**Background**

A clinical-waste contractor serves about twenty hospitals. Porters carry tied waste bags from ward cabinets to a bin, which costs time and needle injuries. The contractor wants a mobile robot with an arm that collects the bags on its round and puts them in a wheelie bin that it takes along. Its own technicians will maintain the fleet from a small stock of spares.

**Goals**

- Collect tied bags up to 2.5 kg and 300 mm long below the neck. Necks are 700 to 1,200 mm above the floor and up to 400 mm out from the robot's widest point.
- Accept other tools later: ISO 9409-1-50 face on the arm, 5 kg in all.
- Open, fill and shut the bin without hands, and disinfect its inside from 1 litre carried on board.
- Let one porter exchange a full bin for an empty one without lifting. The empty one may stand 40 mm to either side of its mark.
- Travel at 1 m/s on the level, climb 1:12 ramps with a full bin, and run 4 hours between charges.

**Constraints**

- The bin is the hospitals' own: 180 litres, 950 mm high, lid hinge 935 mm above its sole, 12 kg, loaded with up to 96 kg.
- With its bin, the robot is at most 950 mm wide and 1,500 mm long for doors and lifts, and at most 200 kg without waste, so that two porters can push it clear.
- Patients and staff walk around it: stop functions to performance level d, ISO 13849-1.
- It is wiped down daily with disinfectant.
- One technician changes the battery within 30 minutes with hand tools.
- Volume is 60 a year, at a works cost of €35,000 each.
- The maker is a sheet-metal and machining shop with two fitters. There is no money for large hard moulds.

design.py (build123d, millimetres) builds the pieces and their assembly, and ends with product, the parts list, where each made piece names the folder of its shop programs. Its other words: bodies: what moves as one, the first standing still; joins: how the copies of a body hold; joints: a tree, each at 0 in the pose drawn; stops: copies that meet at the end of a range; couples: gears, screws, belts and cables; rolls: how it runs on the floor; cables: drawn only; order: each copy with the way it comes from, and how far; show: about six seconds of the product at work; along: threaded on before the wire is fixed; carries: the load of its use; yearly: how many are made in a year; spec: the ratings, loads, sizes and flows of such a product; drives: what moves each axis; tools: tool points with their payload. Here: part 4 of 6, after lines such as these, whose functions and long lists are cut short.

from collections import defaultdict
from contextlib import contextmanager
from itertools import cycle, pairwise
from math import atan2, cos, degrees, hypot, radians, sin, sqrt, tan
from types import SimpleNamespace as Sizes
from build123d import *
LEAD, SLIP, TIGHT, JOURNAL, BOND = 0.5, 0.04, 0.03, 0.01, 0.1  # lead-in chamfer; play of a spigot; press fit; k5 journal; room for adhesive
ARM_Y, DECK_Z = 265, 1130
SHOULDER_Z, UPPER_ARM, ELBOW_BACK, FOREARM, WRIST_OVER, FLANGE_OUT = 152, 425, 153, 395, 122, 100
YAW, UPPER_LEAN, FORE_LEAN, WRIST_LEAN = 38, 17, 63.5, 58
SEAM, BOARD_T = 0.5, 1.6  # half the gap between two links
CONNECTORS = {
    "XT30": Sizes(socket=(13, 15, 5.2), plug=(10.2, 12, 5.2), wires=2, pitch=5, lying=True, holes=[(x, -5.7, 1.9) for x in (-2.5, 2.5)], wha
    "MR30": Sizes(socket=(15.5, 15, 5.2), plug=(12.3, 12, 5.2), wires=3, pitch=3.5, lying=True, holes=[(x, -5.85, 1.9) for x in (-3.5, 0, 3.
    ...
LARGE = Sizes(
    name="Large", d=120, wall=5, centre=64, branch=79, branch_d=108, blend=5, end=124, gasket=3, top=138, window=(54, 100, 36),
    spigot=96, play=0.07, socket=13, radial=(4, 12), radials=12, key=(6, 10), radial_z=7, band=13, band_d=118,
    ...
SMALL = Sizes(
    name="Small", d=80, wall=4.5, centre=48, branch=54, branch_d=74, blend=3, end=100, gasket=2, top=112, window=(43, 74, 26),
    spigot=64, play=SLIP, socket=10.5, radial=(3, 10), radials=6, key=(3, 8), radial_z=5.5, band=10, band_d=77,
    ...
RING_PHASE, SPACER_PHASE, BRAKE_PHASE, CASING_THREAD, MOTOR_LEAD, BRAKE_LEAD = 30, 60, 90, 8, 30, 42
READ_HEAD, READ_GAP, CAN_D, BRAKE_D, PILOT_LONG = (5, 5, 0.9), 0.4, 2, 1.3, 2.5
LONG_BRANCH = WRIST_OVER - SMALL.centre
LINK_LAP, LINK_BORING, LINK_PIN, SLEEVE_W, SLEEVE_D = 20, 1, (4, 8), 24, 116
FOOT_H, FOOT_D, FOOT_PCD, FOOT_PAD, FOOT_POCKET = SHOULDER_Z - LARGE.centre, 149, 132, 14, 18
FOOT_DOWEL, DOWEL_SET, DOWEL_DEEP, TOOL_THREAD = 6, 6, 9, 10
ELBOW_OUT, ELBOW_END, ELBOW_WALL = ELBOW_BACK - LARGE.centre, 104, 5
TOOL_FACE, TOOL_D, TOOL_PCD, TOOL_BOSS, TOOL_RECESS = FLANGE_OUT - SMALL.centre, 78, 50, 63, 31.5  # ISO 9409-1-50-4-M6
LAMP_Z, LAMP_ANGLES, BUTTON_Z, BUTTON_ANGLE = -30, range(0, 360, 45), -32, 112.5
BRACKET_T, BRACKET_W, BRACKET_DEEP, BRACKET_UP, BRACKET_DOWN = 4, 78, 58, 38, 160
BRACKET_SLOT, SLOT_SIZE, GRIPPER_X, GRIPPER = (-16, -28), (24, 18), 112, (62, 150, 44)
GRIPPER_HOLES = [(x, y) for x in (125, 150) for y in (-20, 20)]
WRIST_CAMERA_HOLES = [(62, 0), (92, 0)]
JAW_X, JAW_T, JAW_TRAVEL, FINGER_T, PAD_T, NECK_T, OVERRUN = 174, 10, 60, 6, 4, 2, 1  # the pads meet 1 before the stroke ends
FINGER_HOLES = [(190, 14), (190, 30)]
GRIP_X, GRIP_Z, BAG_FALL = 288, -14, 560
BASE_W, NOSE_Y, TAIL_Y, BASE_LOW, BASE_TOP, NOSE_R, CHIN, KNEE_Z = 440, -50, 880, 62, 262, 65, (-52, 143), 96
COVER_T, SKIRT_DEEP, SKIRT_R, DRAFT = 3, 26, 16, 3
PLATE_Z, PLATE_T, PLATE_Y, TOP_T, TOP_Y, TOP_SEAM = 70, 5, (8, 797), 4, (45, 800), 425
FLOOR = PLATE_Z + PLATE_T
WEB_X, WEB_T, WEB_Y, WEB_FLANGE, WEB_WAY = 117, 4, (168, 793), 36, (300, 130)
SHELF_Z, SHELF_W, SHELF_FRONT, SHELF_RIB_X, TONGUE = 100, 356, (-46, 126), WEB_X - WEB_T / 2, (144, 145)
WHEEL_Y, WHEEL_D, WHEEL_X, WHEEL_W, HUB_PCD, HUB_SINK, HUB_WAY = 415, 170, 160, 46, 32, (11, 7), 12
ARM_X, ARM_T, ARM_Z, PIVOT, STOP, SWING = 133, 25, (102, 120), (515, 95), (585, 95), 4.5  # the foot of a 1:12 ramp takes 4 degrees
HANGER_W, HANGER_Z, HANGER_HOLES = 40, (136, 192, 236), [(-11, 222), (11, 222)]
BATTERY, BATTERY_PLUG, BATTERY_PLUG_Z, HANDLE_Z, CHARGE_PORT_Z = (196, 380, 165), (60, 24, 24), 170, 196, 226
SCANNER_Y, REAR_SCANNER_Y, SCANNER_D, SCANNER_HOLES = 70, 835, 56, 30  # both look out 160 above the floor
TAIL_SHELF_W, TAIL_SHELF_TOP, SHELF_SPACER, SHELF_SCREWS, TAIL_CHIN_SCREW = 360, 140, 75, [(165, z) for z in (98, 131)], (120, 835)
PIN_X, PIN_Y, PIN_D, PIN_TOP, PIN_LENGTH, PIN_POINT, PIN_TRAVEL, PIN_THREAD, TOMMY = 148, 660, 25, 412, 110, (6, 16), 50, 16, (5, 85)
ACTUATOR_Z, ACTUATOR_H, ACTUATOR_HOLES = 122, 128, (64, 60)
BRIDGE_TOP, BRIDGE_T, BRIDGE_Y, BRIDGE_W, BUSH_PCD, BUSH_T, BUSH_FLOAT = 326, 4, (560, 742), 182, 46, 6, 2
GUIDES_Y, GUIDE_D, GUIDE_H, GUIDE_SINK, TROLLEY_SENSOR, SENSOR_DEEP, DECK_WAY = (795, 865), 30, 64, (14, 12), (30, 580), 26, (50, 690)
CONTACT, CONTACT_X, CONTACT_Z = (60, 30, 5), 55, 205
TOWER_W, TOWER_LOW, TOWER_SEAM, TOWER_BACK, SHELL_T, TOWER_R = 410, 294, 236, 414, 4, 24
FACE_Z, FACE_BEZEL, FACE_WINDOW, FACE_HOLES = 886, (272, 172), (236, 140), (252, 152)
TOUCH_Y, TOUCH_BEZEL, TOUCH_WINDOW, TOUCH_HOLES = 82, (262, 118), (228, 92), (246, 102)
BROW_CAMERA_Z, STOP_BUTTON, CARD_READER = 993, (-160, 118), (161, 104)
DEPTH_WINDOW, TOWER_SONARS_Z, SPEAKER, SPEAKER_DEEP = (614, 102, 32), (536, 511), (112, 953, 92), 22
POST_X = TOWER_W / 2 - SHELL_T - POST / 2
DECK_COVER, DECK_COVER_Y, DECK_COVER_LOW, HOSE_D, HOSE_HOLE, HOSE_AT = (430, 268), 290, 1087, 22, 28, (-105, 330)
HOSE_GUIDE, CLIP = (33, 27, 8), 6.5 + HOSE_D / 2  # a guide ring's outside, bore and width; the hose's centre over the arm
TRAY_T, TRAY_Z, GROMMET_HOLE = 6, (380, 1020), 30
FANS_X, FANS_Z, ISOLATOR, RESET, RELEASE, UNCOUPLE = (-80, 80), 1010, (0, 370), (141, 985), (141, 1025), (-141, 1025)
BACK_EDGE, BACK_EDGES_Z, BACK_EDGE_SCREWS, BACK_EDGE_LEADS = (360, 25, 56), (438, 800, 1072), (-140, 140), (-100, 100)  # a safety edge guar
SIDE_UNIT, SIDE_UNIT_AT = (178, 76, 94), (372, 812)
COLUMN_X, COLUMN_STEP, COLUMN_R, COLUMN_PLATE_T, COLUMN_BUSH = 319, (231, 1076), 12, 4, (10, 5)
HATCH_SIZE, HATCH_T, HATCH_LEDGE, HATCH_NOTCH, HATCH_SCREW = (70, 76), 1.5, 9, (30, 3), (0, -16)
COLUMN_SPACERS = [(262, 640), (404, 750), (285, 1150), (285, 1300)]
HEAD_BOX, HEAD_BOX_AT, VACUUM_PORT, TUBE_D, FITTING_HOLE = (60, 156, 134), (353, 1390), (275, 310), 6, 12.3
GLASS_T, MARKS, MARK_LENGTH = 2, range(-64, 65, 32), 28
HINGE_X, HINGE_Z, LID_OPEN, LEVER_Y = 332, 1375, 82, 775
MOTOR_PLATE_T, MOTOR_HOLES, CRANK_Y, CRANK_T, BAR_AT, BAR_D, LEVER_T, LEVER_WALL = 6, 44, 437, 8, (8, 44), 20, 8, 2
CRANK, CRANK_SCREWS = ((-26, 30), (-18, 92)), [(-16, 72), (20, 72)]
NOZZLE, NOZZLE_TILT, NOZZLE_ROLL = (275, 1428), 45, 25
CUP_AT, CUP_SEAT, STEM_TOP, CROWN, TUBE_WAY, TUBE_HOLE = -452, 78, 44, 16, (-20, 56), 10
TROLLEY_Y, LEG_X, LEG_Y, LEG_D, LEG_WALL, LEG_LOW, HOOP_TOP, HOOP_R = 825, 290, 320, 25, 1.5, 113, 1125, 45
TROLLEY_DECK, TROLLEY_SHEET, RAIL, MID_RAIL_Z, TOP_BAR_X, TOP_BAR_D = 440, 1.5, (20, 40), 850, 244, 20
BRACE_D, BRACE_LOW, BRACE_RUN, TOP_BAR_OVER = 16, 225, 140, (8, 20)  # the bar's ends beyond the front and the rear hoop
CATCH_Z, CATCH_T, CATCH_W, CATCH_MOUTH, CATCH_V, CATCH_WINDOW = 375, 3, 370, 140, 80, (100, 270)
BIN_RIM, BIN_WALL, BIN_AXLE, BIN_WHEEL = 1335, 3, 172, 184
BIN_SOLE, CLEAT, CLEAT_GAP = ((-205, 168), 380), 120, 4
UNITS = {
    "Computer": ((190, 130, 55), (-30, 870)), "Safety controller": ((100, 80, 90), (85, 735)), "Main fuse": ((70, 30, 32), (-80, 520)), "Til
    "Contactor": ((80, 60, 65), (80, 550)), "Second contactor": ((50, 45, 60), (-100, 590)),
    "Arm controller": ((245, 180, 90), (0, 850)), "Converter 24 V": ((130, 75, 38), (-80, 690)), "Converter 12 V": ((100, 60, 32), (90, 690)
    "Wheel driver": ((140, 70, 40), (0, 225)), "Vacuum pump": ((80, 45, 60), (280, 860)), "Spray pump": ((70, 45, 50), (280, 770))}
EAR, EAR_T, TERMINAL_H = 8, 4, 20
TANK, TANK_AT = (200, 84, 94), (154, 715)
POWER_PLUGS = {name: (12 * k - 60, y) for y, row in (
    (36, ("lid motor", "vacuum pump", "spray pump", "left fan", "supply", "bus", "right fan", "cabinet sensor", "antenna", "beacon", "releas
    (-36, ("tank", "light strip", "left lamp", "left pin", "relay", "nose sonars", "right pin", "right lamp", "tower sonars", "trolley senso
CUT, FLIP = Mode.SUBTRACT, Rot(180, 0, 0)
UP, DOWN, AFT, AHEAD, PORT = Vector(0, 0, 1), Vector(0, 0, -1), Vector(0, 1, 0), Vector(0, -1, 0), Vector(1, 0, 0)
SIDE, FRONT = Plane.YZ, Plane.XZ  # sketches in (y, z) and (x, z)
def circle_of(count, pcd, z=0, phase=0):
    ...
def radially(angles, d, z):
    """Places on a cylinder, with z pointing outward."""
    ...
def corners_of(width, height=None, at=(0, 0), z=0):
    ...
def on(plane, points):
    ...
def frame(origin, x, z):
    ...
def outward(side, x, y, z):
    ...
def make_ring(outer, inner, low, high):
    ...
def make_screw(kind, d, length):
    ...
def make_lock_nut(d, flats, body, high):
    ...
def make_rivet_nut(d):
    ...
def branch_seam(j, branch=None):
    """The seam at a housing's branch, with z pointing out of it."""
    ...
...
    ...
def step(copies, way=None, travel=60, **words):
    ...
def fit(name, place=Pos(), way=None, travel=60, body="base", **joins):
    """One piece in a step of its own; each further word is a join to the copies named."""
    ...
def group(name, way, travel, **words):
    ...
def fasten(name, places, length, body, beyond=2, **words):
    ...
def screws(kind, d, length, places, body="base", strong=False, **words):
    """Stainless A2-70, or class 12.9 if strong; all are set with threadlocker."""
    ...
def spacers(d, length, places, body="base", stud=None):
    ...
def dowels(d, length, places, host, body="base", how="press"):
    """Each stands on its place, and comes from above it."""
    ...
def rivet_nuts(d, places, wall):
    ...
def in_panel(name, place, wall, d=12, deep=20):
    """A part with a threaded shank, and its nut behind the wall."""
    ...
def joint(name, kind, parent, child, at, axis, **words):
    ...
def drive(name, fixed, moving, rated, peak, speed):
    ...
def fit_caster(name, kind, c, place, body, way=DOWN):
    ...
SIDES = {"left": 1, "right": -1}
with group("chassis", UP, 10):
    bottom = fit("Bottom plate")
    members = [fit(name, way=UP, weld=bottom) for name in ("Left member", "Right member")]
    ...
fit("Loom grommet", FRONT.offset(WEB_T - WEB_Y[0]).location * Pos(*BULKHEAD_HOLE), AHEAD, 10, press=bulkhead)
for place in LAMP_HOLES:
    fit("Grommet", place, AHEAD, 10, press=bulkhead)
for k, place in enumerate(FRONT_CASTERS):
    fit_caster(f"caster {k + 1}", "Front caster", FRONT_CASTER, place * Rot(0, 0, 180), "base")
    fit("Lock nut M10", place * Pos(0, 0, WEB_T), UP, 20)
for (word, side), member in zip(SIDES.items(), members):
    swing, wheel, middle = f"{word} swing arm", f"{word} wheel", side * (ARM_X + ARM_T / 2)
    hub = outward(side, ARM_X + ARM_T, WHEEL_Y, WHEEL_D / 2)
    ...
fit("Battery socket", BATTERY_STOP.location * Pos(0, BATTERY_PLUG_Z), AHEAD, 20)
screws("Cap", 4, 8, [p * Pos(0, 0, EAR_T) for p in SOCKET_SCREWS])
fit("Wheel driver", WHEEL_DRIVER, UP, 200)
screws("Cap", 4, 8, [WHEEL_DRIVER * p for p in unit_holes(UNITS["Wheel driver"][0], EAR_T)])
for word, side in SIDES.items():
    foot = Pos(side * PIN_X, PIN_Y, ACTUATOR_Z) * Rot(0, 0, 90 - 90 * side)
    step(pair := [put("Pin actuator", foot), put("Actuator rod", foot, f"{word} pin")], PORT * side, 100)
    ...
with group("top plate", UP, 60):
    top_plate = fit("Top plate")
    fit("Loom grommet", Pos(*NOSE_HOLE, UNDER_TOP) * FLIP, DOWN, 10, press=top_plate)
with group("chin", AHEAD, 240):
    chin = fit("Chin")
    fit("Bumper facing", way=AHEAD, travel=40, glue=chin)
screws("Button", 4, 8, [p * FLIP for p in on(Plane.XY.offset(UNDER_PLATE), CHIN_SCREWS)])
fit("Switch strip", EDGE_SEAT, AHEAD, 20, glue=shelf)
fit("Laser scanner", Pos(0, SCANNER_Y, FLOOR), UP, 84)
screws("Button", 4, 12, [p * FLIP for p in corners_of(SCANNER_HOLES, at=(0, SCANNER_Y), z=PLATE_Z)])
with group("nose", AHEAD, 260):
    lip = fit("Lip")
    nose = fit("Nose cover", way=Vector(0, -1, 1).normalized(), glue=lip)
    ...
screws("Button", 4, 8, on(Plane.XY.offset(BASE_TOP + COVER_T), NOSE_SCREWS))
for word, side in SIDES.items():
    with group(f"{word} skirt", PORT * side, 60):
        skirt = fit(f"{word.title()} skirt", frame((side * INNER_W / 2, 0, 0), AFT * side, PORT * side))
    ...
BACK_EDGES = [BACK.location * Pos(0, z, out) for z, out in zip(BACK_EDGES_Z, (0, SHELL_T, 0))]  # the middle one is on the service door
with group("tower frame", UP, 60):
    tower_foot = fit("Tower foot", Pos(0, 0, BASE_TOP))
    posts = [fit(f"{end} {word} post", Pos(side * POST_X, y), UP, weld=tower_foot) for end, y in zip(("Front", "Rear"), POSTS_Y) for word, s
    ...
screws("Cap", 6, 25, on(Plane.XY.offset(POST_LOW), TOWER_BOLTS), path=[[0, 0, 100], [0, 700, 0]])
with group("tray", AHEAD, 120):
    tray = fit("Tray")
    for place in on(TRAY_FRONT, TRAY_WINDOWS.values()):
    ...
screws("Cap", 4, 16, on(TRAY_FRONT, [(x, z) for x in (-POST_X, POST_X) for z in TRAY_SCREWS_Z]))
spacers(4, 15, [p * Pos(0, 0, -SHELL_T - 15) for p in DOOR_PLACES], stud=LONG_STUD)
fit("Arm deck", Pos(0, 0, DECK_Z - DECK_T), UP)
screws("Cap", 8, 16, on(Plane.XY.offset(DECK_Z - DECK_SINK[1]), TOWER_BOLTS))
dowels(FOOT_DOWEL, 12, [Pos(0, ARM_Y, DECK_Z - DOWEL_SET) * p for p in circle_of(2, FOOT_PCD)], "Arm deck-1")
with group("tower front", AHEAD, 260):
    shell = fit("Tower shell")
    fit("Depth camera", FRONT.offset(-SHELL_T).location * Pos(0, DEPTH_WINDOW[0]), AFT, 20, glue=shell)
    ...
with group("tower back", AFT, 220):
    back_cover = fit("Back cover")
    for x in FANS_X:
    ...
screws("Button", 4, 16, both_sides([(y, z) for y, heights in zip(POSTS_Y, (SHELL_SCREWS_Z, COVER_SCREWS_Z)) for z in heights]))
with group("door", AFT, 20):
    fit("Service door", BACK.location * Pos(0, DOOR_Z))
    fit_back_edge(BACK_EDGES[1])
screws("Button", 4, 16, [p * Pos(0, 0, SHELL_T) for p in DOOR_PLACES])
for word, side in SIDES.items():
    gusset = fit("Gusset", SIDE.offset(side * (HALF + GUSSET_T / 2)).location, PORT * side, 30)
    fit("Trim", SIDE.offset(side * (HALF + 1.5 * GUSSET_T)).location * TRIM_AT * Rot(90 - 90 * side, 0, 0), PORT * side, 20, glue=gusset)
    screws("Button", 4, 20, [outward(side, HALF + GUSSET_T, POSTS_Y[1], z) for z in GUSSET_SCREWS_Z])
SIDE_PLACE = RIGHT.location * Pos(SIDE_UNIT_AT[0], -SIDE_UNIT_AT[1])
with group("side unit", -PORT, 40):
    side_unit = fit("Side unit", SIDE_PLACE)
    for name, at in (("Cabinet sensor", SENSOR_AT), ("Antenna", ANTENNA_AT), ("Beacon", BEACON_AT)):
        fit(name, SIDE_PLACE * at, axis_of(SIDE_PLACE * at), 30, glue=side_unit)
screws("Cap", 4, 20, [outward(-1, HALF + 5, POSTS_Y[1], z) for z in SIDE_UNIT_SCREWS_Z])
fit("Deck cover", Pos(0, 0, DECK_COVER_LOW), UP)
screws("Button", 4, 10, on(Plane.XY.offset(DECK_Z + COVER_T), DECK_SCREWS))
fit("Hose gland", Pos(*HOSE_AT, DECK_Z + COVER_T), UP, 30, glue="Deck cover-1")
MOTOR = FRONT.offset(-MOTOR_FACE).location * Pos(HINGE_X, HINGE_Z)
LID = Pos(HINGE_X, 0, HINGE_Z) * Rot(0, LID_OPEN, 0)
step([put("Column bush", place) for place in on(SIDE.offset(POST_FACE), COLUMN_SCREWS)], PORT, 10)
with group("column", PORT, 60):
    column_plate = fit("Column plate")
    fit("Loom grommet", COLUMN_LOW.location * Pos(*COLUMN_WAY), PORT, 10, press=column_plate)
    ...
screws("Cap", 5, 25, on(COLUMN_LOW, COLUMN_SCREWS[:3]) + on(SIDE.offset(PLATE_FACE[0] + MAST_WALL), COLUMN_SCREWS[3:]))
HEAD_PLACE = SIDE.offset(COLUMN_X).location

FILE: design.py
with group("column cover", PORT, 180):
    column_cover = fit("Column cover", COLUMN_RIM.location)
    fit("Gauge glass", GAUGE_FACE.location * Pos(0, 0, -SHELL_T - GLASS_T), AFT, 10, glue=column_cover)
    fit("Blanking plug", BLANK_FACE.location, BLANK_FACE.z_dir, 10, press=column_cover)
    in_panel("Tube fitting", PORT_FACE.location, SHELL_T)
    in_panel("Nozzle", NOZZLE_FACE.location * Rot(0, 0, 180 - NOZZLE_ROLL), SHELL_T)
    with group("column head", PORT, 20):
        fit("Column head", HEAD_PLACE)
        in_panel("Filler", HEAD_PLACE * FILLER_AT, 3)
    fasten("Tapping screw", [outward(-1, SHELL_T - COLUMN_X, *at) for at in HEAD_SCREWS], 16, "base")
    lower, upper = (wall.location for wall in HATCH_FACES)
    rivet_nuts(3, [lower * Pos(*HATCH_SCREW, -HATCH_T)], column_cover)
    fit("Lower hatch", lower, axis_of(lower), 10)
    screws("Button", 3, 10, [lower * Pos(*HATCH_SCREW)])
    magnets = [fit("Hatch magnet", upper * place * FLIP, axis_of(upper), 10, glue=column_cover) for place in HATCH_MAGNETS]
    fit("Upper hatch", upper, axis_of(upper), 10, magnet=magnets)
screws("Button", 4, 12, on(SIDE.offset(COLUMN_X), COLUMN_SPACERS))

# The lever: a crank that turns on the lid's hinge line, and the welded bar and blade that are screwed to it
CUP = LID * Pos(CUP_AT, LEVER_Y)
with group("lever", AFT, 100):
    crank = fit("Crank", LID * FRONT.offset(-CRANK_Y - CRANK_T).location, body="lever")
    fit("Stub shaft", LID * FRONT.offset(-CRANK_Y - CRANK_T - 2).location, AHEAD, 20, "lever", weld=crank)
    bar_flange = fit("Bar flange", LID * FRONT.offset(-CRANK_Y - 2 * CRANK_T).location, AFT, 20, "lever")
    screws("Button", 6, 16, [LID * p for p in on(FRONT.offset(-CRANK_Y), CRANK_SCREWS)], "lever")
    bar = fit("Lever bar", LID * frame((BAR_AT[0], CRANK_Y + CRANK_T + 1, BAR_AT[1]), PORT, AFT), AFT, 20, "lever", weld=bar_flange)
    lever = fit("Lever", LID * FRONT.offset(-LEVER_Y - LEVER_T / 2).location, AFT, 20, "lever", weld=bar)
    fit("Grommet", LID * FRONT.offset(LEVER_T / 2 - LEVER_Y).location * Pos(*TUBE_WAY), AHEAD, 10, "lever", press=lever)
    fit("Bar plug", LID * frame((BAR_AT[0], LEVER_Y + LEVER_T / 2 + 4, BAR_AT[1]), PORT, AFT), AFT, 15, "lever", press=bar)
    fit("Cup tab", CUP * Pos(0, 0, CUP_SEAT), UP, 20, "lever", weld=lever)
    step([put("Cup stem", CUP * Pos(0, 0, CUP_SEAT), "lever"), put("Suction cup", CUP * Pos(0, 0, CROWN - 0.3), "lever")], -axis_of(CUP), 60)
    fit("Thin nut M10", CUP * Pos(0, 0, CUP_SEAT + LEVER_T), axis_of(CUP), 50, "lever")
screws("Cap", 6, 90, [frame((HINGE_X, CRANK_Y + CRANK_T + 2, HINGE_Z), PORT, AFT)], "lever")
joint("lever", "hinge", "base", "lever", (HINGE_X, MOTOR_FACE - 20, HINGE_Z), AFT, range=[-LID_OPEN, 0], after={"J1": 60, "lid": -LID_OPEN})  # it comes down on the shut lid
drive("lever", *lid_drive, 20, 30, 25)

# The arm: where each joint's housing and its output lie
ALONG, OUT = Vector(cos(radians(YAW)), sin(radians(YAW))), Vector(-sin(radians(YAW)), cos(radians(YAW)))
UPPER, FORE, WRIST = (OUT * sin(radians(a)) + UP * cos(radians(a)) for a in (UPPER_LEAN, FORE_LEAN, WRIST_LEAN))
FOOT = Pos(0, ARM_Y, DECK_Z)
J1 = FOOT * frame((0, 0, FOOT_H), ALONG, UP)
J2 = frame((J1 * branch_seam(LARGE)).position, UPPER, ALONG)
J3 = frame(J2.position + UPPER * UPPER_ARM, -UPPER, ALONG)
ELBOW = frame(J3.position, FORE, ALONG)
J4 = frame((ELBOW * Pos(FOREARM, 0, SMALL.centre - ELBOW_OUT)).position, -FORE, -ALONG)
J5 = frame(J4.position + ALONG * LONG_BRANCH + WRIST * SMALL.centre, -ALONG, -WRIST)
J6 = frame(J5.position + WRIST * SMALL.branch + ALONG * SMALL.centre, -WRIST, -ALONG)
FLANGE = frame(J6.position, DOWN, -ALONG)
TOOL = FLANGE * Pos(0, 0, -TOOL_FACE)
# Each range is the joint's own; the controller also keeps arm and tool off tower, bin and each other, and within the hose's slack
# name: size, housing, its place and body, the output's place and body, axis, range about the straight-up arm, pose
AXES = {
    "J1": (LARGE, "Large housing", J1, "shoulder", FOOT * Pos(0, 0, FOOT_H), "base", UP, 175, YAW),
    "J2": (LARGE, "Large housing", J2, "upper arm", J1 * branch_seam(LARGE), "shoulder", -ALONG, 175, UPPER_LEAN),
    "J3": (LARGE, "Large housing", J3, "upper arm", ELBOW, "forearm", -ALONG, 160, FORE_LEAN - UPPER_LEAN),
    "J4": (SMALL, "Small housing", J4, "forearm", J5 * branch_seam(SMALL, LONG_BRANCH), "wrist 1", -ALONG, 175, WRIST_LEAN - FORE_LEAN),
    "J5": (SMALL, "Long housing", J5, "wrist 1", J6 * branch_seam(SMALL), "wrist 2", WRIST, 175, 0),
    "J6": (SMALL, "Small housing", J6, "wrist 2", FLANGE, "tool", ALONG, 175, 0)}


def fit_keys(j, seam, host, body):
    dowels(*j.key, [seam * p * Pos(0, 0, -LEAD - j.key[1]) for p in key_places(j)], host, body)


def fit_joint(name, way):
    """Builds one joint from its housing outward, and brings it to the arm."""
    j, kind, at, body, out, out_body, axis, swing, pose = AXES[name]
    size, rotor_body, rear, front = j.name, name + " rotor", axis_of(at), -axis_of(at)
    parent, child = (out_body, body) if name in ("J1", "J2") else (body, out_body)
    joint(name, "hinge", parent, child, (at * Pos(0, 0, j.race_z - 6)).position, axis, range=[-swing - pose, swing - pose])
    joint(rotor_body, "hinge", body, rotor_body, (at * Pos(0, 0, j.rotor[0])).position, axis)

    def fit_bearing(bearing, z, inside=rotor_body, outside=body):
        step(rings := [put(f"Bearing {bearing[0]} inner", at * Pos(0, 0, z), inside), put(f"Bearing {bearing[0]} outer", at * Pos(0, 0, z), outside)], rear, 60)
        return rings

    with group(name, way, 30):
        housing = fit(kind, at, body=body)
        fit_keys(j, at * branch_seam(j, LONG_BRANCH if kind == "Long housing" else None), housing, body)
        with group(name + " motor", front, 120):
            casing = fit(f"{size} motor casing", at, body=body)
            front_ring, front_seat = fit_bearing(j.bearing, j.bearings_z[0])
            stator = fit(f"{size} stator", at, rear, 50, body, glue=casing)
            with group(name + " shaft", rear, 90):
                shaft = fit(f"{size} motor shaft", at, body=rotor_body, press=front_ring)
                rotor = fit(f"{size} rotor", at, rear, 70, rotor_body, glue=shaft)
                rear_ring, _ = fit_bearing(j.bearing, j.bearings_z[1])
            JOINS.extend([[rear_ring, shaft, "press"], [front_seat, casing, "press"]])  # the casing is warmed, so the outer ring slides in
            fit(f"{size} wave spring", at * Pos(0, 0, j.bearings_z[1] + j.bearing[4]), rear, 40, body)
            shield = fit(f"{size} end shield", at, rear, 40, body)
            fit(f"{size} lead bush", at * lead_hole(j)[0], rear, 15, body, press=shield)
            screws("Cap", j.small, j.shield_screw, [at * p for p in circle_of(3, j.casing_pcd, j.shield_end)], body)
            step([put(f"{size} brake", at, body), disc := put(f"{size} brake disc", at, rotor_body)], rear, 30)
            JOINS.append([disc, shaft, "press"])
            screws("Cap", j.small, j.brake_screw, [at * p for p in brake_screws(j, j.shield_end + j.brake[1])], body)
            hub = fit(f"{size} encoder hub", at, rear, 15, rotor_body, press=shaft)
            fit(f"{size} motor track", at, rear, 15, rotor_body, glue=hub)
        with group(name + " reducer", front, 50):
            flexspline = fit(f"{size} flexspline", at, body=body)
            step([put(f"{size} outer race", at, body), put(f"{size} inner race", out, out_body)], front, 30)
            spline = fit(f"{size} circular spline", out, front, 20, out_body)
            wave = fit(f"{size} wave generator", at, front, 20, rotor_body, press=shaft)
        screws("Cap", *j.ring_screw, [at * p * FLIP for p in ring_screws(j, j.spline_z + 1)], body, strong=True)  # tightened crosswise while the motor turns slowly, which centres the mesh
        with group(name + " flange", front, 130):
            flange = fit(f"{size} output flange", out, body=out_body)
            tube = fit(f"{size} centre tube", out * Pos(0, 0, j.recess_z + 1), rear, 20, out_body, press=flange)
        screws("Cap", *j.out_screw, [out * p * FLIP for p in out_screws(j, j.recess_z)], out_body, strong=True)
        fit(f"{size} lip seal", at, front, 25, body, press=housing)
        JOINS.extend([ring, seat, "glue"] for ring, seat in zip(fit_bearing(j.steady, j.shaft_end + 1, out_body, rotor_body), (tube, hub)))
        fit(f"{size} output track", out, rear, 30, out_body, glue=tube)
        spacers(j.small, j.spacers[0], [at * p for p in circle_of(3, j.casing_pcd, j.shield_end, SPACER_PHASE)], body)
        with group(name + " board", rear, 30):
            board = fit(f"{size} drive board", at * Pos(0, 0, board_z(j)), body=body)
            for place in head_places(j):
                fit("Read head", at * place, front, 10, body, solder=board)
            for port, (connector, *_) in j.ports.items():  # a socket that is not used has a blanking plug; the last one on the bus holds its resistor
                fit(f"Connector {connector}", at * port_place(j, port), rear, 10, body, solder=board)
        spacers(j.small, j.spacers[1], [at * p for p in circle_of(3, j.casing_pcd, board_z(j) + BOARD_T, SPACER_PHASE)], body)
        fit(f"{size} cap gasket", at * Pos(0, 0, j.end + j.gasket / 2), rear, 20, body)
        fit(f"{size} cap", at, rear, 25, body)
        screws("Cap", j.small, 8, [at * p for p in circle_of(3, j.casing_pcd, cap_seat(j) + 3, SPACER_PHASE)], body)
    COUPLES.append({"follows": rotor_body, "drive": name, "ratio": (j.ratio + 1) * (1 if child == out_body else -1), "between": [wave, spline if child == out_body else flexspline], "unit": True})
    drive(name, stator, rotor, j.rated, j.peak, 180)


def close_seam(j, seam, body, band=None):
    """The radial screws that hold a spigot in its socket, and the band over them."""
    screws("Flat", *j.radial, [seam * p for p in radial_places(j, j.branch_d - 0.6)], body, strong=j is LARGE, beyond=j.d / 4)
    step([put(band or f"{j.name} band", seam, body)], in_place="opened")  # a closed ring, rolled back on the link beforehand and now drawn over the screws


def fit_link(name, j, start, end, body):
    """A tube with a bonded and pinned end in each of its mouths."""
    with group(name, axis_of(start), 30):
        tube = fit(name, start * Pos(0, 0, j.cone), body=body)
        for seam in (start, end):
            fit(f"{j.name} tube end", seam, -axis_of(seam), 30, body, glue=tube)
            dowels(*LINK_PIN, [seam * p for p in link_pins(j, j.link[0] - 2 * LINK_PIN[1], j.cone + LINK_LAP / 2)], tube, body)


with group("foot", UP, 30):
    fit_keys(LARGE, AXES["J1"][4], foot := fit("Foot", FOOT), "base")
    fit("Foot seal", FOOT * Pos(0, 0, COVER_T), DOWN, 20, press=foot)
screws("Cap", 8, 25, [FOOT * p for p in circle_of(4, FOOT_PCD, FOOT_PAD, 45)])
fit_joint("J1", UP)
close_seam(LARGE, AXES["J1"][4], "base")
UPPER_ENDS, FORE_ENDS = (J2 * branch_seam(LARGE), J3 * branch_seam(LARGE)), (ELBOW * ELBOW_SEAM, J4 * branch_seam(SMALL))
with group("upper arm", ALONG, 30):
    fit_joint("J2", ALONG)
    fit_link("Upper tube", LARGE, *UPPER_ENDS, "upper arm")
    close_seam(LARGE, UPPER_ENDS[0], "upper arm", "Sleeve")
    fit_joint("J3", UPPER)
    close_seam(LARGE, UPPER_ENDS[1], "upper arm", "Sleeve")
close_seam(LARGE, AXES["J2"][4], "shoulder")
with group("elbow", -ALONG, 30):
    elbow = fit("Elbow", ELBOW, body="forearm")
    fit_keys(LARGE, ELBOW, elbow, "forearm")
    fit_keys(SMALL, FORE_ENDS[0], elbow, "forearm")
close_seam(LARGE, ELBOW, "forearm")
fit_link("Forearm tube", SMALL, *FORE_ENDS, "forearm")
close_seam(SMALL, FORE_ENDS[0], "forearm")
fit_joint("J4", FORE)
close_seam(SMALL, FORE_ENDS[1], "forearm")
fit_joint("J5", ALONG)
close_seam(SMALL, AXES["J4"][4], "wrist 1")
fit_joint("J6", WRIST)
close_seam(SMALL, AXES["J5"][4], "wrist 2")
with group("tool flange", ALONG, 30):
    tool_flange = fit("Tool flange", FLANGE, body="tool")
    for name, place in [("Lamp", p) for p in radially(LAMP_ANGLES, TOOL_D, LAMP_Z)] + [("Teach button", p) for p in radially([BUTTON_ANGLE], TOOL_D, BUTTON_Z)]:
        fit(name, FLANGE * place, axis_of(FLANGE * place), 15, "tool", glue=tool_flange)
    dowels(FOOT_DOWEL, 12, [TOOL * p * FLIP for p in circle_of(1, TOOL_PCD, DOWEL_DEEP, 180)], tool_flange, "tool", "glue")
    fit_keys(SMALL, FLANGE, tool_flange, "tool")
close_seam(SMALL, FLANGE, "tool")
UPPER_TIE, FORE_TIE = UPPER_ENDS[0] * Pos(0, 0, 79) * Rot(0, 0, 230), FORE_ENDS[0] * Pos(0, 0, 36) * Rot(0, 0, 180)
FLANGE_TIE = FLANGE * Pos(0, 0, 11 - TOOL_FACE) * Rot(0, 0, 180)
for name, place, body, tube in (("Upper tie", UPPER_TIE, "upper arm", "Upper tube-1"), ("Forearm tie", FORE_TIE, "forearm", "Forearm tube-1"), ("Flange tie", FLANGE_TIE, "tool", tool_flange)):
    step([tie := put(name, place, body)], in_place="tied")
    JOINS.append([tie, tube, "clamp"])

# The tool: bracket, camera, gripper and fingers, with a bag in them
with group("tool", ALONG, 70):
    bracket = fit("Tool bracket", TOOL, body="tool")
    slot = TOOL * frame((BRACKET_SLOT[0], BRACKET_W / 2, BRACKET_SLOT[1]), UP, AFT)
    fit("Slot grommet", slot, axis_of(slot), 10, "tool", press=bracket)
    fit("Wrist camera", TOOL, ALONG, 50, "tool")
    screws("Cap", 3, 10, [TOOL * Pos(*at) for at in WRIST_CAMERA_HOLES], "tool")
    jaws = [put("Jaw", TOOL * way_up * Pos(0, JAW_Y), body) for way_up, body in ((Pos(), "finger 1"), (Pos(0, 0, GRIPPER[2]) * FLIP, "finger 2"))]
    step([gripper := put("Gripper", TOOL, "tool"), *jaws], -ALONG, 20)
    screws("Cap", 5, 12, [TOOL * Pos(*at, -BRACKET_T) * FLIP for at in GRIPPER_HOLES], "tool")
    for side, body in ((1, "finger 1"), (-1, "finger 2")):
        way = Plane(TOOL).y_dir * side
        with group(body, DOWN, 40):
            finger = fit("Finger", TOOL * Pos(0, side * (JAW_Y - FINGER_T / 2) + FINGER_T / 2) * FRONT.location, body=body)
            fit("Finger pad", TOOL * frame((GRIP_X, side * (NECK_T / 2 + PAD_T), GRIP_Z), PORT * side, AHEAD * side), -way, 10, body, glue=finger)
        screws("Cap", 4, 16, [TOOL * Pos(x, side * (JAW_Y + JAW_T), z) * Rot(-90 * side, 0, 0) for x, z in FINGER_HOLES], body)
        joint(body, "slide", "tool", body, (TOOL * Pos(JAW_X - 8, side * (JAW_Y + JAW_T / 2), GRIPPER[2] / 2)).position, way, range=list(JAW_RANGE))
        STOPS += [{"joint": body, "at": end, "between": [jaws[side < 0], gripper]} for end in JAW_RANGE]
screws("Cap", 6, 12, [TOOL * p * FLIP for p in circle_of(4, TOOL_PCD, -BRACKET_T, 45)], "tool")
COUPLES.append({"follows": "finger 2", "drive": "finger 1", "ratio": 1, "between": jaws[::-1], "unit": True})
drive("finger 1", gripper, jaws[0], 100, 160, 50)  # for both jaws together

# Battery, tail and rear deck go in last, so each comes out alone; the pins come up through the bridge
fit("Battery", way=AFT, travel=BATTERY[1] + 110)
screws("Cap", 6, 10, BATTERY_SCREWS)
spacers(4, TAIL_GAP := TAIL_Y - COVER_T - PLATE_Y[1], [p * Pos(0, 0, -COVER_T - TAIL_GAP) for p in TAIL_PLACES])
spacers(6, SHELF_SPACER, [p * Pos(0, 0, -WEB_T - SHELF_SPACER) for p in SHELF_PLACES])
with group("tail shelf", AFT, 120):
    tail_shelf = fit("Tail shelf")
    fit("Laser scanner", REAR_SCANNER, UP, 80)
    screws("Button", 4, 12, [REAR_SCANNER * p * FLIP for p in corners_of(SCANNER_HOLES, z=-WEB_T)])
    fit("Tail chin", way=AFT, travel=90)
    screws("Button", 4, 8, [p * FLIP for p in on(Plane.XY.offset(UNDER_PLATE), mirrored([TAIL_CHIN_SCREW]))])
    fit("Switch strip", TAIL_EDGE_SEAT, AFT, 20, glue=tail_shelf)
screws("Button", 6, 12, SHELF_PLACES)
with group("tail", AFT, 120):
    fit("Tail cover")
    for x in (-CONTACT_X, CONTACT_X):
        fit("Charge contact", TAIL.location * Pos(x, 0), AFT, 10)
        screws("Button", 4, 8, [TAIL.location * Pos(x + a, b, -COVER_T) * FLIP for a, b in CONTACT_HOLES])
screws("Button", 4, 10, TAIL_PLACES)
with group("rear deck", UP, 70):
    rear_deck = fit("Rear deck")
    fit("Bridge", way=UP, weld=rear_deck)
    fit("Loom grommet", Pos(*DECK_WAY, UNDER_TOP) * FLIP, DOWN, 10, press=rear_deck)
    step([put("Guide post", place) for place in GUIDES], UP, 10)
    screws("Cap", 8, 70, [place * Pos(0, 0, GUIDE_H - GUIDE_SINK[1]) for place in GUIDES])
    step([put("Lock nut M8", place * Pos(0, 0, -BRIDGE_T) * FLIP) for place in GUIDES], DOWN, 16)
    in_panel("Trolley sensor", SENSOR_SEAT, BRIDGE_T, deep=SENSOR_DEEP)
screws("Button", 6, 20, REAR_DECK_SCREWS, path=[[0, 0, 200], [0, 500, 0]])
for word, side in SIDES.items():
    fit("Coupling pin", Pos(side * PIN_X, PIN_Y, PIN_LOW), UP, 40, f"{word} pin")
for x in (-PIN_X, PIN_X):
    fit("Guide bush", Pos(x, PIN_Y, BRIDGE_TOP), UP, 120)
    seats = [Pos(x, PIN_Y, BRIDGE_TOP) * p for p in circle_of(3, BUSH_PCD, BUSH_T)]
    step([put("Bush washer", seat) for seat in seats], path=[[0, 0, 150], [0, 300, 0]])
    screws("Button", 4, 12, [seat * Pos(0, 0, 1.6) for seat in seats], path=[[0, 0, 150], [0, 300, 0]])

# The trolley, welded, with the bin on it
TROLLEY = Pos(0, TROLLEY_Y)
with group("trolley", AFT, 450, aside={copy: [0, 0, -PIN_TRAVEL] for word in SIDES for copy in BODIES[f"{word} pin"]}):
    hoops, cross_rails = [], []
    for end in (-1, 1):  # each hoop gets its rails first: they slide up between its legs
        with group(f"hoop {len(hoops) + 1}", AFT, 60):
            hoops.append(hoop := fit("Hoop", TROLLEY * Pos(0, end * LEG_Y), body="trolley"))
            fit("Mid rail", TROLLEY * frame((-LEG_X, end * LEG_Y, MID_RAIL_Z), AFT, PORT), DOWN, MID_RAIL_Z, "trolley", weld=hoop)
            cross_rails.append(fit("Cross rail", TROLLEY * frame((-LEG_X, end * LEG_Y, RAIL_Z), AFT, PORT), DOWN, RAIL_Z, "trolley", weld=hoop))
        if end < 0:
            side_rails = [fit("Side rail", TROLLEY * frame((x, -LEG_Y, RAIL_Z), PORT, AFT), AFT, body="trolley", weld=hoops) for x in (-LEG_X, LEG_X)]
            trolley_deck = fit("Trolley deck", TROLLEY * Pos(0, 0, UNDER_DECK), AFT, 60, "trolley", weld=side_rails + cross_rails)
    JOINS += [[rail, hoops[1], "weld"] for rail in side_rails] + [[cross_rails[1], trolley_deck, "weld"]]
    for hoop, end in zip(hoops, (-1, 1)):
        lean, inward = radians(BRACE_ANGLE), AFT * -end
        for rail, side in zip(side_rails, (-1, 1)):
            place = TROLLEY * frame((side * LEG_X, end * (LEG_Y - LEG_D / 2), BRACE_LOW), inward * cos(lean) - UP * sin(lean), inward * sin(lean) + UP * cos(lean))
            fit("Brace", place, inward, 40, "trolley", weld=[hoop, rail])
    catch = fit("Catch", TROLLEY, DOWN, 120, "trolley", weld=cross_rails)
    bar_ends = [TROLLEY * frame((TOP_BAR_X, end * (LEG_Y + over), HOOP_TOP + (LEG_D + TOP_BAR_D) / 2), PORT, AFT * end) for end, over in zip((-1, 1), TOP_BAR_OVER)]
    top_bar = fit("Top bar", bar_ends[0] * FLIP, UP, 30, "trolley", weld=hoops)
    for place in bar_ends:
        fit("Rail plug", place, axis_of(place), 12, "trolley", press=top_bar)
    for k, corner in enumerate(corners_of(2 * LEG_X, 2 * LEG_Y, z=LEG_LOW)):
        JOINS.append([fit_caster(f"trolley caster {k + 1}", "Trolley caster", TROLLEY_CASTER, TROLLEY * corner, "trolley"), hoops[k % 2], "press"])
    (near, far), wide = BIN_SOLE  # four cleats hold the bin's hinge on the lever's axis
    aside, lying = CLEAT_GAP + RAIL[1] / 2, TROLLEY_DECK + RAIL[0] / 2
    for place in [frame((x, -CLEAT / 2, lying), UP, AFT) for x in (near - aside, far + aside)] + [frame((-CLEAT, side * (wide / 2 + aside), lying), UP, PORT) for side in (-1, 1)]:
        fit("Cleat", TROLLEY * place, UP, 20, "trolley", weld=trolley_deck)
    step([put("Bin", TROLLEY, "trolley"), put("Bin wheels", TROLLEY * Pos(BIN_AXLE, 0, TROLLEY_DECK + BIN_WHEEL / 2) * Rot(90, 0, 0), "trolley"), put("Bin lid", TROLLEY * LID, "lid")],
         path=[[0, 0, RAIL[0] + 5], [-700, 0, 0]])
JOINS.append(["Bin-1", trolley_deck, "rests"])
joint("trolley", "slide", "base", "trolley", (0, PIN_Y, CATCH_Z), AFT, range=[0, 450], comes_out=True, after={"left pin": -PIN_TRAVEL, "right pin": -PIN_TRAVEL})
STOPS.append({"joint": "trolley", "at": 0, "between": [catch, "Guide post-2"]})
joint("lid", "hinge", "trolley", "lid", (HINGE_X, TROLLEY_Y, HINGE_Z), AFT, range=[-LID_OPEN, 0], after={"J1": 60}, holds_by=["Suction cup-1", "Bin lid-1"])
GRIP = (TOOL * Pos(GRIP_X, 0, GRIP_Z)).position
fit("Bag", frame(GRIP, ALONG, UP), -ALONG, 300, "bag")
# the bag hangs between both pads, and falls freely when they open
joint("bag", "slide", "tool", "bag", GRIP, DOWN, range=[0, BAG_FALL], comes_out=True, after={"finger 1": 35}, holds_by=["Finger pad-1", "Bag-1"])


# ---------------------------------------------------------------- cables and tubes
def run(body, place, *points):
    return [(body, (place * Pos(*point)).position) for point in points]


def fixed(*points):
    return run("base", Pos(), *points)


def bent(d, corners):
    """Points and directions through corners (body, point), each bent at three diameters."""
    corners = [c for k, c in enumerate(corners) if not k or (c[1] - corners[k - 1][1]).length > 0.01]
    legs = [b - a for (_, a), (_, b) in pairwise(corners)]
    room = [leg.length * (0.98 if k in (0, len(legs) - 1) else 0.49) for k, leg in enumerate(legs)]
    through = [(*corners[0], legs[0])]
    for k, (body, here) in enumerate(corners[1:-1]):
        before, after = legs[k].normalized(), legs[k + 1].normalized()
        back = min(3.1 * d * tan(radians(before.get_angle(after)) / 2), room[k], room[k + 1])
        through += [(body, here - before * back, before), (body, here + after * back, after)] if back > 0.3 else [(body, here, after)]
    return through + [(*corners[-1], legs[-1])]


def curved(points):
    """Points and directions of one free curve."""
    ways = [(b - a).normalized() for (_, a), (_, b) in pairwise(points)]
    return [(*point, a + b) for point, a, b in zip(points, ways[:1] + ways, ways + ways[-1:])]


def lay(d, finish, through):
    CABLES.append({"d": d, "finish": finish, "through": [[body, xyz(point), xyz(way.normalized())] for body, point, way in through]})


def cable(d, colour, corners):
    lay(d, f"{colour} plastic", bent(d, corners))


# The looms lie in layers in front of the tray and behind it
FRONT_LAYERS, BACK_LAYERS, TAKEN = cycle(range(88, 50, -6)), cycle(range(304, 345, 6)), defaultdict(int)
LOOM_Z, BEND = 335, 38

def turn_of(key, step):
    """Each call gives the next place in a row, from the middle outward."""
    TAKEN[key] += 1
    return step * (TAKEN[key] // 2) * (-1) ** TAKEN[key]


def across(start, end, layers):
    """Joins two leads in the next free layer."""
    (a, b), y = (start[-1][1], end[-1][1]), next(layers)
    corner = [(b.X, y, a.Z)] if min(abs(a.X - b.X), abs(a.Z - b.Z)) > BEND else []
    start, end = (one[:-1] if len(one) > 1 and abs(one[-1][1].Y - y) < BEND else one for one in (start, end))
    return start + fixed((a.X, y, a.Z), *corner, (b.X, y, b.Z)) + end[::-1]


def front(start, end):
    return across(start, end, FRONT_LAYERS)


def back(start, end):
    return across(start, end, BACK_LAYERS)


def front_to_back(start, end, window="low"):
    """Through one of the tray's windows, where each cable has a place of its own."""
    (x, z), (row, column) = TRAY_WINDOWS[window], divmod(TAKEN[window], 4)
    TAKEN[window] += 1
    return back(front(start, fixed((x + 7 * (column - 1.5), TRAY_Y, z + 7 * (0, 1, -1)[row]))), end)


def terminal(name, place=None, out=0):
    at = (turn_of(name, 7), UNITS[name][0][1] / 2 + 4.5)
    return run("base", place or tray_place(name), (*at, TERMINAL_H), (*at, TERMINAL_H + out))


def plug(name):
    return run("base", POWER, (*POWER_PLUGS[name], BOARD_T))


def lead(place, deep, out):
    """From the back of a part that sits in a panel."""
    return run("base", place, (0, 0, -deep), (0, 0, -deep - out))


def by_hatch(points):
    """Up through the top plate, to the foot of the looms."""
    return points + fixed((points[-1][1].X, points[-1][1].Y, LOOM_Z))


def by_nose_hole(points):
    x, y = NOSE_HOLE[0] + turn_of("nose", 6), NOSE_HOLE[1]
    return points + fixed((x, y, points[-1][1].Z), (x, y, LOOM_Z))


def by_bulkhead(points):
    x, z = turn_of("bulkhead", 8), BULKHEAD_HOLE[1]
    return points + fixed((x, WEB_Y[0] - 30, z), (x, HATCH[1][0] + 6, z), (x, HATCH[1][0] + 6, LOOM_Z))


def by_column_way(points):
    y, z = COLUMN_WAY[0], COLUMN_WAY[1] + turn_of("column", 5.5) - 2.5
    return points + fixed((points[-1][1].X, y, z), (POST_X - 50, y, z), (POST_X - 50, y, z - BEND))


def by_deck_way(points):
    """Down through the rear deck, and forward over the battery."""
    (x, y), z = (DECK_WAY[0] + turn_of("deck", 6), DECK_WAY[1]), (BATTERY_TOP + UNDER_TOP) / 2 - 3
    return by_hatch(points + fixed((x, y, points[-1][1].Z), (x, y, z), (x, HATCH[1][1] - 15, z)))


def by_tail(points, x):
    """Up behind the battery, beside its handle, and forward over it."""
    last, y, z = points[-1][1], BATTERY_END + 4.5, (BATTERY_TOP + UNDER_TOP) / 2
    return by_hatch(points + fixed((x, last.Y, last.Z), (x, y, last.Z), (x, y, z), (x, HATCH[1][1] - 15, z)))


def battery_pole(x):
    return by_hatch(lead(BATTERY_STOP.location * Pos(x, BATTERY_PLUG_Z) * FLIP, BATTERY_PLUG[2] + 6, 45))


def switch_pole(at, x):
    return lead(BACK.location * Pos(at[0] + x, at[1]), 45, 0)


# 48 V
cable(6, "red", back(battery_pole(8), terminal("Main fuse")))
cable(6, "black", back(battery_pole(-8), terminal("Contactor")))
for name, x in (("Main fuse", -5), ("Contactor", 5)):
    cable(6, "red", back(switch_pole(ISOLATOR, x), terminal(name)))
for colour in ("red", "orange"):  # out to the second contactor, and back to the drives' outlets
    cable(6, colour, back(terminal("Contactor"), terminal("Second contactor")))
cable(5, "orange", front_to_back(terminal("Converter 24 V"), terminal("Contactor")))
cable(5, "orange", front(terminal("Converter 24 V"), terminal("Converter 12 V")))
cable(6, "orange", front_to_back(terminal("Arm controller"), terminal("Contactor")))
for d, colour, source in ((6, "orange", terminal("Contactor")), (4, "violet", terminal("Computer")), (5, "yellow", terminal("Safety controller")), (3, "yellow", switch_pole(RELEASE, -5))):
    cable(d, colour, back(terminal("Wheel driver", WHEEL_DRIVER, LOOM_Z - FLOOR - TERMINAL_H), source))
cable(3, "yellow", back(switch_pole(RELEASE, 5), terminal("Contactor")))
for (word, side), colour in zip(SIDES.items(), ("red", "black")):
    x, y = side * CONTACT_X, TAIL_Y - 28
    cable(4, colour, fixed((x, TAIL_Y, CONTACT_Z), (x, y, CONTACT_Z), (side * 12, y, CHARGE_PORT_Z), (side * 12, BATTERY_END + 15, CHARGE_PORT_Z)))
    y, z, between = WEB_WAY[0], WEB_WAY[1] - 4, side * (WEB_X + ARM_X) / 2
    cable(5, "black", terminal("Wheel driver", WHEEL_DRIVER, z - FLOOR - TERMINAL_H) + fixed((side * 65, y, z), (between, y, z), (between, y + 45, z + 22))
          + run(f"{word} swing arm", Pos(0, WHEEL_Y, WHEEL_D / 2), (between, 0), (side * (ARM_X + ARM_T), 0)))

# 24 V, and the stop circuit
cable(5, "blue", front_to_back(terminal("Converter 24 V"), plug("supply")))
cable(4, "blue", back(terminal("Safety controller"), plug("relay")))
cable(3, "yellow", back(switch_pole(UNCOUPLE, 0), plug("release")))
cable(3, "yellow", back(switch_pole(RESET, 0), terminal("Safety controller")))
cable(4, "yellow", terminal("Tilt sensor", out=20) + run("base", tray_place("Safety controller"), (0, -UNITS["Safety controller"][0][1] / 2, 40)))
for name, colour in (("Contactor", "yellow"), ("Second contactor", "yellow"), ("Computer", "violet")):
    cable(4, colour, back(terminal("Safety controller"), terminal(name)))
cable(4, "yellow", front_to_back(terminal("Arm controller"), terminal("Safety controller"), "high"))
cable(4, "yellow", front_to_back(lead(STOP_PLACE, 40, 70), terminal("Safety controller"), "high"))
cable(4, "yellow", back(by_bulkhead(lead(EDGE_SEAT * Pos(EDGE_LEAD, 3), 0, SCANNER_Y + 35 - SHELF_FRONT[0])), terminal("Safety controller")))
cable(4, "yellow", back(by_tail(lead(TAIL_EDGE_SEAT * Pos(EDGE_LEAD, 3), 0, 32), 88), terminal("Safety controller")))
EDGE_LEADS = [lead(seat * Pos(x, 0), 0, 0) for k, seat in enumerate(BACK_EDGES) for x in BACK_EDGE_LEADS[::(-1) ** k]]
for one, other in zip([terminal("Safety controller"), *EDGE_LEADS[1::2]], EDGE_LEADS[::2]):  # the three on the tower are in series; the last holds the end resistor
    cable(4, "yellow", back(one, other))
for name, side in (("Safety controller", -1), ("Computer", 1)):
    cable(4, "grey", back(by_bulkhead(fixed((4 * side, SCANNER_Y + 27.7, BULKHEAD_HOLE[1]))), terminal(name)))
    cable(4, "grey", back(by_tail(run("base", REAR_SCANNER, (side * SCANNER_D / 2, 0, 26)), side * 80), terminal(name)))
cable(3, "grey", back(by_deck_way(lead(SENSOR_SEAT, SENSOR_DEEP, 22)), plug("trolley sensor")))
for word, side in SIDES.items():
    x, y, z = side * (PIN_X + ACTUATOR_MOTOR[0]), WEB_WAY[0], WEB_WAY[1] + 4
    motor = fixed((x, PIN_Y, ACTUATOR_Z + ACTUATOR_MOTOR[1]), (x, PIN_Y, HANGER_Z[2] - 6), (x, y, HANGER_Z[2] - 6), (x, y, z), (side * 80, y, z))
    cable(4, "grey", back(by_hatch(motor), plug(f"{word} pin")))
    cable(3, "grey", back(lead(BACK.location * Pos(side * (FANS_X[0] - 35), FANS_Z - 24), SHELL_T + 25, 1), plug(f"{word} fan")))
    x, z = side * LAMP_WAY[0], LAMP_WAY[1]
    lamp = fixed((side * (BASE_W / 2 - COVER_T - 6), *RING_LAMP), (x, *RING_LAMP), (x, RING_LAMP[0], z), (x, NOSE_HOLE[1], z))
    cable(3, "white", back(by_nose_hole(lamp), plug(f"{word} lamp")))
cable(2.5, "white", back(fixed((100, 37, BASE_TOP + COVER_T + 1.5), (100, 60, BASE_TOP + COVER_T + 1.5), (100, 60, LOOM_Z)), plug("light strip")))
SONARS = [lead(place, 14, 16) for place in sonar_places()]
for one, other in pairwise(SONARS):
    cable(3, "grey", one + other[::-1])
cable(3, "grey", back(by_nose_hole(lead(sonar_places()[0] * Pos(0, 4), 14, 40)), plug("nose sonars")))
SONARS = [lead(place, 14, 16) for place in on(FRONT, [(0, z) for z in TOWER_SONARS_Z])]
cable(3, "grey", SONARS[0] + SONARS[1][::-1])
cable(3, "grey", front_to_back(lead(FRONT.location * Pos(4, TOWER_SONARS_Z[0]), 14, 0), plug("tower sonars")))
for k, (name, at, deep) in enumerate((("cabinet sensor", SENSOR_AT, 25), ("antenna", ANTENNA_AT, 10), ("beacon", BEACON_AT, 10))):
    way = (SIDE_UNIT_WAY[0] - SIDE_UNIT_AT[0], 3.2 * (0, 1, -1)[k])
    cable(3, "grey", back(lead(SIDE_PLACE * at, deep, 12 + 12 * (not k)) + run("base", SIDE_PLACE, (*way, 90), (*way, -80), (way[0], way[1] + BEND, -80)), plug(name)))
PUMP_AT = {name: COLUMN_LOW.location * Pos(*UNITS[name][1]) for name in PUMPS}
for name, out in zip(PUMPS, (50, 58)):
    cable(3, "grey", back(by_column_way(terminal(name, PUMP_AT[name], out)), plug(name.lower())))
cable(3, "grey", back(by_column_way(run("base", TANK_PLACE, (60, -TANK[1] / 2, 80), (60, -TANK[1] / 2 - 45, 80))), plug("tank")))
cable(5, "grey", back(by_column_way(run("base", MOTOR, (-46, -155, 27), (-46, -400, 27))), plug("lid motor")))

# 12 V and signals
cable(5, "green", front_to_back(terminal("Converter 12 V"), terminal("Computer")))
cable(4, "violet", back(terminal("Computer"), plug("bus")))
cable(5, "green", front_to_back(terminal("Arm controller"), terminal("Computer"), "high"))
cable(4, "black", front_to_back(lead(FRONT.location * Pos(40, DEPTH_WINDOW[0]), SHELL_T + 30, 0), terminal("Computer")))
for d, start in ((5, lead(HEAD_FRONT.location * Pos(0, FACE_Z - 50), 24, 0)), (5, lead(HEAD_TOP.location * Pos(40, TOUCH_Y), 24, 70)), (3, lead(HEAD_FRONT.location * Pos(0, BROW_CAMERA_Z - 4), 16, 0)),
                 (3, lead(HEAD_TOP.location * Pos(*CARD_READER), 12, 70)), *((3, lead(place, SPEAKER_DEEP, 40)) for place in both_sides([SPEAKER[:2]]))):
    cable(d, "black", front_to_back(start, terminal("Computer"), "high"))


# The arm: two FEP cores (1.5 mm2 to the elbow, 0.8 beyond) and a twisted CAN pair run from board to board, through the centre tubes and the branches.
# Their plugs pass the tubes. Strands 0 and 1 are the cores, strand 2 is the pair
def from_plug(name, port, strand, d):
    """A wire's way out of its plug, as far as its first bend."""
    j, _, at, body = AXES[name][:4]
    c, place = CONNECTORS[j.ports[port][0]], at * port_place(j, port)
    x, end, z = c.pitch * (strand - (c.wires - 1) / 2), c.socket[1] / 2 + c.plug[1], c.socket[2] / 2
    return run(body, place, (x, end, z), (x, end + 3.2 * d + (port == "branch") * (1 - strand) * (d + 0.1), z)) if c.lying else run(body, place, (0, 0, c.plug[2]))


def level_to(name, points, *spot, z=None):
    """Up to the level z, and along it to a spot over the board."""
    _, _, at, body = AXES[name][:4]
    last = (at.inverse() * Pos(points[-1][1])).position
    return points + run(body, at, (last.X, last.Y, z or last.Z), (*spot, z or last.Z))


def by_centre(name, strand, d, port=None):
    j, _, at, body, out, out_body = AXES[name][:6]
    spot = circle_of(3, 1.8 * j.core)[strand].position
    start = from_plug(name, port or "centre" + " CAN" * (strand == 2), strand, d)
    return level_to(name, start, spot.X, spot.Y, z=cap_seat(j) + (0.5 if strand == 2 else -2)) + run(body, at, (spot.X, spot.Y, track_z(j))) + run(out_body, out, (spot.X, spot.Y, j.recess_z - 2))


def by_branch(name, strand, d):
    j, _, at, body = AXES[name][:4]
    start = from_plug(name, "branch" + " CAN" * (strand == 2), strand, d)
    y = -3 if strand == 2 else (at.inverse() * Pos(start[-1][1])).position.Y
    return level_to(name, start, branch_drop(j), y, z=(cap_seat(j) + 0.5) * (strand == 2)) + run(body, at, (branch_drop(j), y, j.centre))


for strand, colour in enumerate(("red", "black", "violet")):
    thick, thin = (CAN_D, CAN_D) if strand == 2 else (LARGE.core, SMALL.core)
    start, rising = terminal("Arm controller", out=25), by_centre("J1", strand, thick)[::-1]
    over_tray = fixed((start[1][1].X, start[1][1].Y, TRAY_Z[1] + 25), (rising[0][1].X, rising[0][1].Y, TRAY_Z[1] + 25))
    cable(thick, colour, start + over_tray + rising)
    cable(thick, colour, by_branch("J1", strand, thick) + by_centre("J2", strand, thick)[::-1])
    cable(thick, colour, by_branch("J2", strand, thick) + by_branch("J3", strand, thick)[::-1])
    aside = 3 * (strand - 1)
    cable(thin, colour, by_centre("J3", strand, thin) + run("forearm", ELBOW, (0, aside, -40), (ELBOW_OUT - 40, aside, -ELBOW_OUT)) + by_branch("J4", strand, thin)[::-1])
    cable(thin, colour, by_centre("J4", strand, thin) + by_branch("J5", strand, thin)[::-1])
    cable(thin, colour, by_centre("J5", strand, thin) + by_branch("J6", strand, thin)[::-1])
LAMPS = [FLANGE * place for place in radially(LAMP_ANGLES, TOOL_D, LAMP_Z)]
cable(CAN_D, "blue", by_centre("J6", 2, CAN_D, "flange") + run("tool", LAMPS[0], (0, 0, -TOOL_D / 2), (0, 0, -8)))
for one, other in pairwise([*LAMPS, FLANGE * radially([BUTTON_ANGLE], TOOL_D, BUTTON_Z)[0]]):
    cable(1, "blue", run("tool", one, (1, 0, -8), (1, 0, -16)) + run("tool", other, (-1, 0, -16), (-1, 0, -8)))
for name, (j, _, at, body, *_) in AXES.items():
    motor, brake = lead_ways(j)
    for strand, place in enumerate(circle_of(3, 1.2 * j.lead)):
        x, y, _ = motor + place.position
        cable(j.lead, "red", level_to(name, from_plug(name, "motor", strand, j.lead), x, y, z=cap_seat(j) - 2) + run(body, at, (x, y, j.stator[3] - 2)))
    cable(BRAKE_D, "blue", level_to(name, from_plug(name, "brake", 0, BRAKE_D), brake.X, brake.Y, z=cap_seat(j) + 0.5) + run(body, at, (brake.X, brake.Y, j.shield_end + j.brake[1])))

# The hose, with the leads of gripper and camera in it. It is held at deck and flange and slides through the rings on upper arm and forearm, so its curl round the foot feeds elbow and wrist
HOSE = curved(fixed((*HOSE_AT, DECK_Z - 9), (*HOSE_AT, DECK_Z + 9))) + curved(
    fixed((-112, 330, 1165), (-150, 322, 1186), (-186, 275, 1165), (-150, 200, 1150), (-45, 165, 1149), (50, 160, 1170)) + run("shoulder", Pos(), (126, 190, 1220), (147, 230, 1282))
    + run("upper arm", Pos(), (125, 280, 1360)) + run("upper arm", UPPER_TIE, (LARGE.link[0] / 2 + CLIP, 0)) + run("upper arm", Pos(), (22, 330, 1522), (-55, 325, 1589))
    + run("forearm", Pos(), (-140, 345, 1663)) + run("forearm", FORE_TIE, (SMALL.link[0] / 2 + CLIP, 0)) + run("forearm", Pos(), (-230, 500, 1836), (-246, 590, 1914))
    + run("wrist 1", Pos(), (-256, 690, 1964)) + run("wrist 2", Pos(), (-238, 775, 1976)) + run("tool", FLANGE_TIE, (TOOL_D / 2 + CLIP, 0), (TOOL_D / 2 + CLIP, 0, -10)))
lay(HOSE_D, "black rubber", HOSE)
for d, source, y, end in ((5, "Arm controller", 5, [(BRACKET_SLOT[0], 5, BRACKET_SLOT[1]), (BRACKET_SLOT[0], 62, BRACKET_SLOT[1]), (70, 62, GRIPPER[2] / 2), (GRIPPER_X, 62, GRIPPER[2] / 2)]),
                          (4, "Computer", -5, [(10, -5, BRACKET_SLOT[1]), (30, -5, -17), (WRIST_CAMERA_HOLES[0][0] - 8, -5, -17)])):
    mouth, top = fixed((HOSE_AT[0] + y, HOSE_AT[1], DECK_Z - 15), (HOSE_AT[0] + y, HOSE_AT[1], FANS_Z - 20)), -TOOL_D / 2 - CLIP
    route = back(terminal(source), mouth) if source in DOOR_UNITS else front_to_back(terminal(source), mouth, "high")
    lay(d, "black plastic", bent(d, route) + [(body, point + PORT * y, way) for body, point, way in HOSE[1:-2]]
        + bent(d, run("tool", TOOL, (top, y, 2), (top, y, BRACKET_SLOT[1]), *end)))

# Vacuum from the pump to the cup; disinfectant from the filler to the tank, and on through its pump to the nozzle
BEHIND = LEVER_Y + (LEVER_T + TUBE_D) / 2 + 2
lay(TUBE_D, "white plastic", bent(TUBE_D, run("base", PUMP_AT["Vacuum pump"], (40, 8, 40), (62, 8, 40), (62, 140, 40)) + run("base", PORT_FACE.location, (0, 0, -300), (0, 0, 16)))
    + curved(fixed((279, 316, 1500), (292, 365, 1542), (336, 470, 1569), (378, 615, 1529), (381, 705, 1440)))
    + bent(TUBE_D, run("lever", LID, (TUBE_WAY[0], LEVER_Y - 20, TUBE_WAY[1]), (TUBE_WAY[0], BEHIND + 24, TUBE_WAY[1]), (-80, BEHIND + 16, 58), (-140, BEHIND, 62), (CUP_AT + 46, BEHIND, CUP_SEAT + 14))
           + run("lever", CUP, (42, 0, CUP_SEAT + STEM_TOP + 20), (0, 0, CUP_SEAT + STEM_TOP + 20), (0, 0, CUP_SEAT + STEM_TOP))))
cable(TUBE_D, "clear", run("base", TANK_PLACE, (-80, -TANK[1] / 2, 35), (-80, -TANK[1] / 2 - 25, 35), (55, -TANK[1] / 2 - 25, 35)) + run("base", PUMP_AT["Spray pump"], (-35, 0, 35)))
SPRAY_Y, FILLER = UNITS["Spray pump"][1][0] + 57, (HEAD_PLACE * FILLER_AT).position
cable(TUBE_D, "clear", run("base", PUMP_AT["Spray pump"], (35, 0, 35), (57, 0, 35), (57, 40, NOZZLE[0] - PLATE_FACE[0])) + fixed((NOZZLE[0], SPRAY_Y, NOZZLE[1]))
      + run("base", NOZZLE_FACE.location, (0, 0, -40), (0, 0, 4)))
FILL_X = PLATE_FACE[0] + TANK[2]
cable(TUBE_D, "clear", run("base", TANK_PLACE, (80, -TANK[1] / 2, 65), (80, -TANK[1] / 2 - 25, 65), (80, -TANK[1] / 2 - 60, TANK[2]))
      + fixed((FILL_X, SPRAY_Y, TANK_AT[1] + 80), (FILL_X, SPRAY_Y, HINGE_Z), (FILLER.X, SPRAY_Y, HINGE_Z), (FILLER.X, SPRAY_Y, FILLER.Z - 45), FILLER + DOWN * 22, FILLER + UP * 14))


def copies(name, piece):
    return [place * piece for place in PLACES[name]]


if __name__ == "__main__":
    assembly = Compound(children=[
        *copies("Bottom plate", make_bottom_plate()),  # Bottom plate
        *copies("Left member", make_left_member()),  # Left member
        *copies("Right member", make_right_member()),  # Right member
        *copies("Bulkhead", make_bulkhead()),  # Bulkhead
        *copies("Battery wall", make_battery_wall()),  # Battery wall
        *copies("Front shelf", make_front_shelf()),  # Front shelf
        *copies("Shelf rib", make_shelf_rib()),  # Shelf rib
        *copies("Tail plate", make_tail_plate()),  # Tail plate
        *copies("Arm pin", make_arm_pin()),  # Arm pin
        *copies("Rivet nut M6", make_rivet_nut(6)),  # Rivet nut M6
        *copies("Loom grommet", make_grommet(GROMMET_HOLE, GROMMET_HOLE - 5, 4)),  # Loom grommet
        *copies("Grommet", make_grommet(TUBE_HOLE, TUBE_D + 0.6, LEVER_T)),  # Grommet
        *copies("Front caster top", make_caster_top(FRONT_CASTER)),  # Front caster top
        *copies("Front caster fork", make_caster_fork(FRONT_CASTER)),  # Front caster fork
        *copies("Front caster wheel", make_caster_wheel(FRONT_CASTER)),  # Front caster wheel
        *copies("Lock nut M10", make_lock_nut(10, 16, 8.4, 11.4)),  # Lock nut M10
        *copies("Swing arm", make_swing_arm()),  # Swing arm
        *copies("Pivot bush", make_pivot_bush()),  # Pivot bush
        *copies("Hub stator", make_hub_stator()),  # Hub stator
        *copies("Hub wheel", make_hub_wheel()),  # Hub wheel
        *copies("Cap screw M6x30", make_screw("Cap", 6, 30)),  # Cap screw M6x30
        *copies("Base caster top", make_caster_top(BASE_CASTER)),  # Base caster top
        *copies("Base caster fork", make_caster_fork(BASE_CASTER)),  # Base caster fork
        *copies("Base caster wheel", make_caster_wheel(BASE_CASTER)),  # Base caster wheel

        *copies("Pin washer", make_ring(24, 8.4, 0, 2)),  # Pin washer
        *copies("Cap screw M8x16", make_screw("Cap", 8, 16)),  # Cap screw M8x16
        *copies("Skirt hanger", make_skirt_hanger()),  # Skirt hanger
        *copies("Cap screw M5x8", make_screw("Cap", 5, 8)),  # Cap screw M5x8
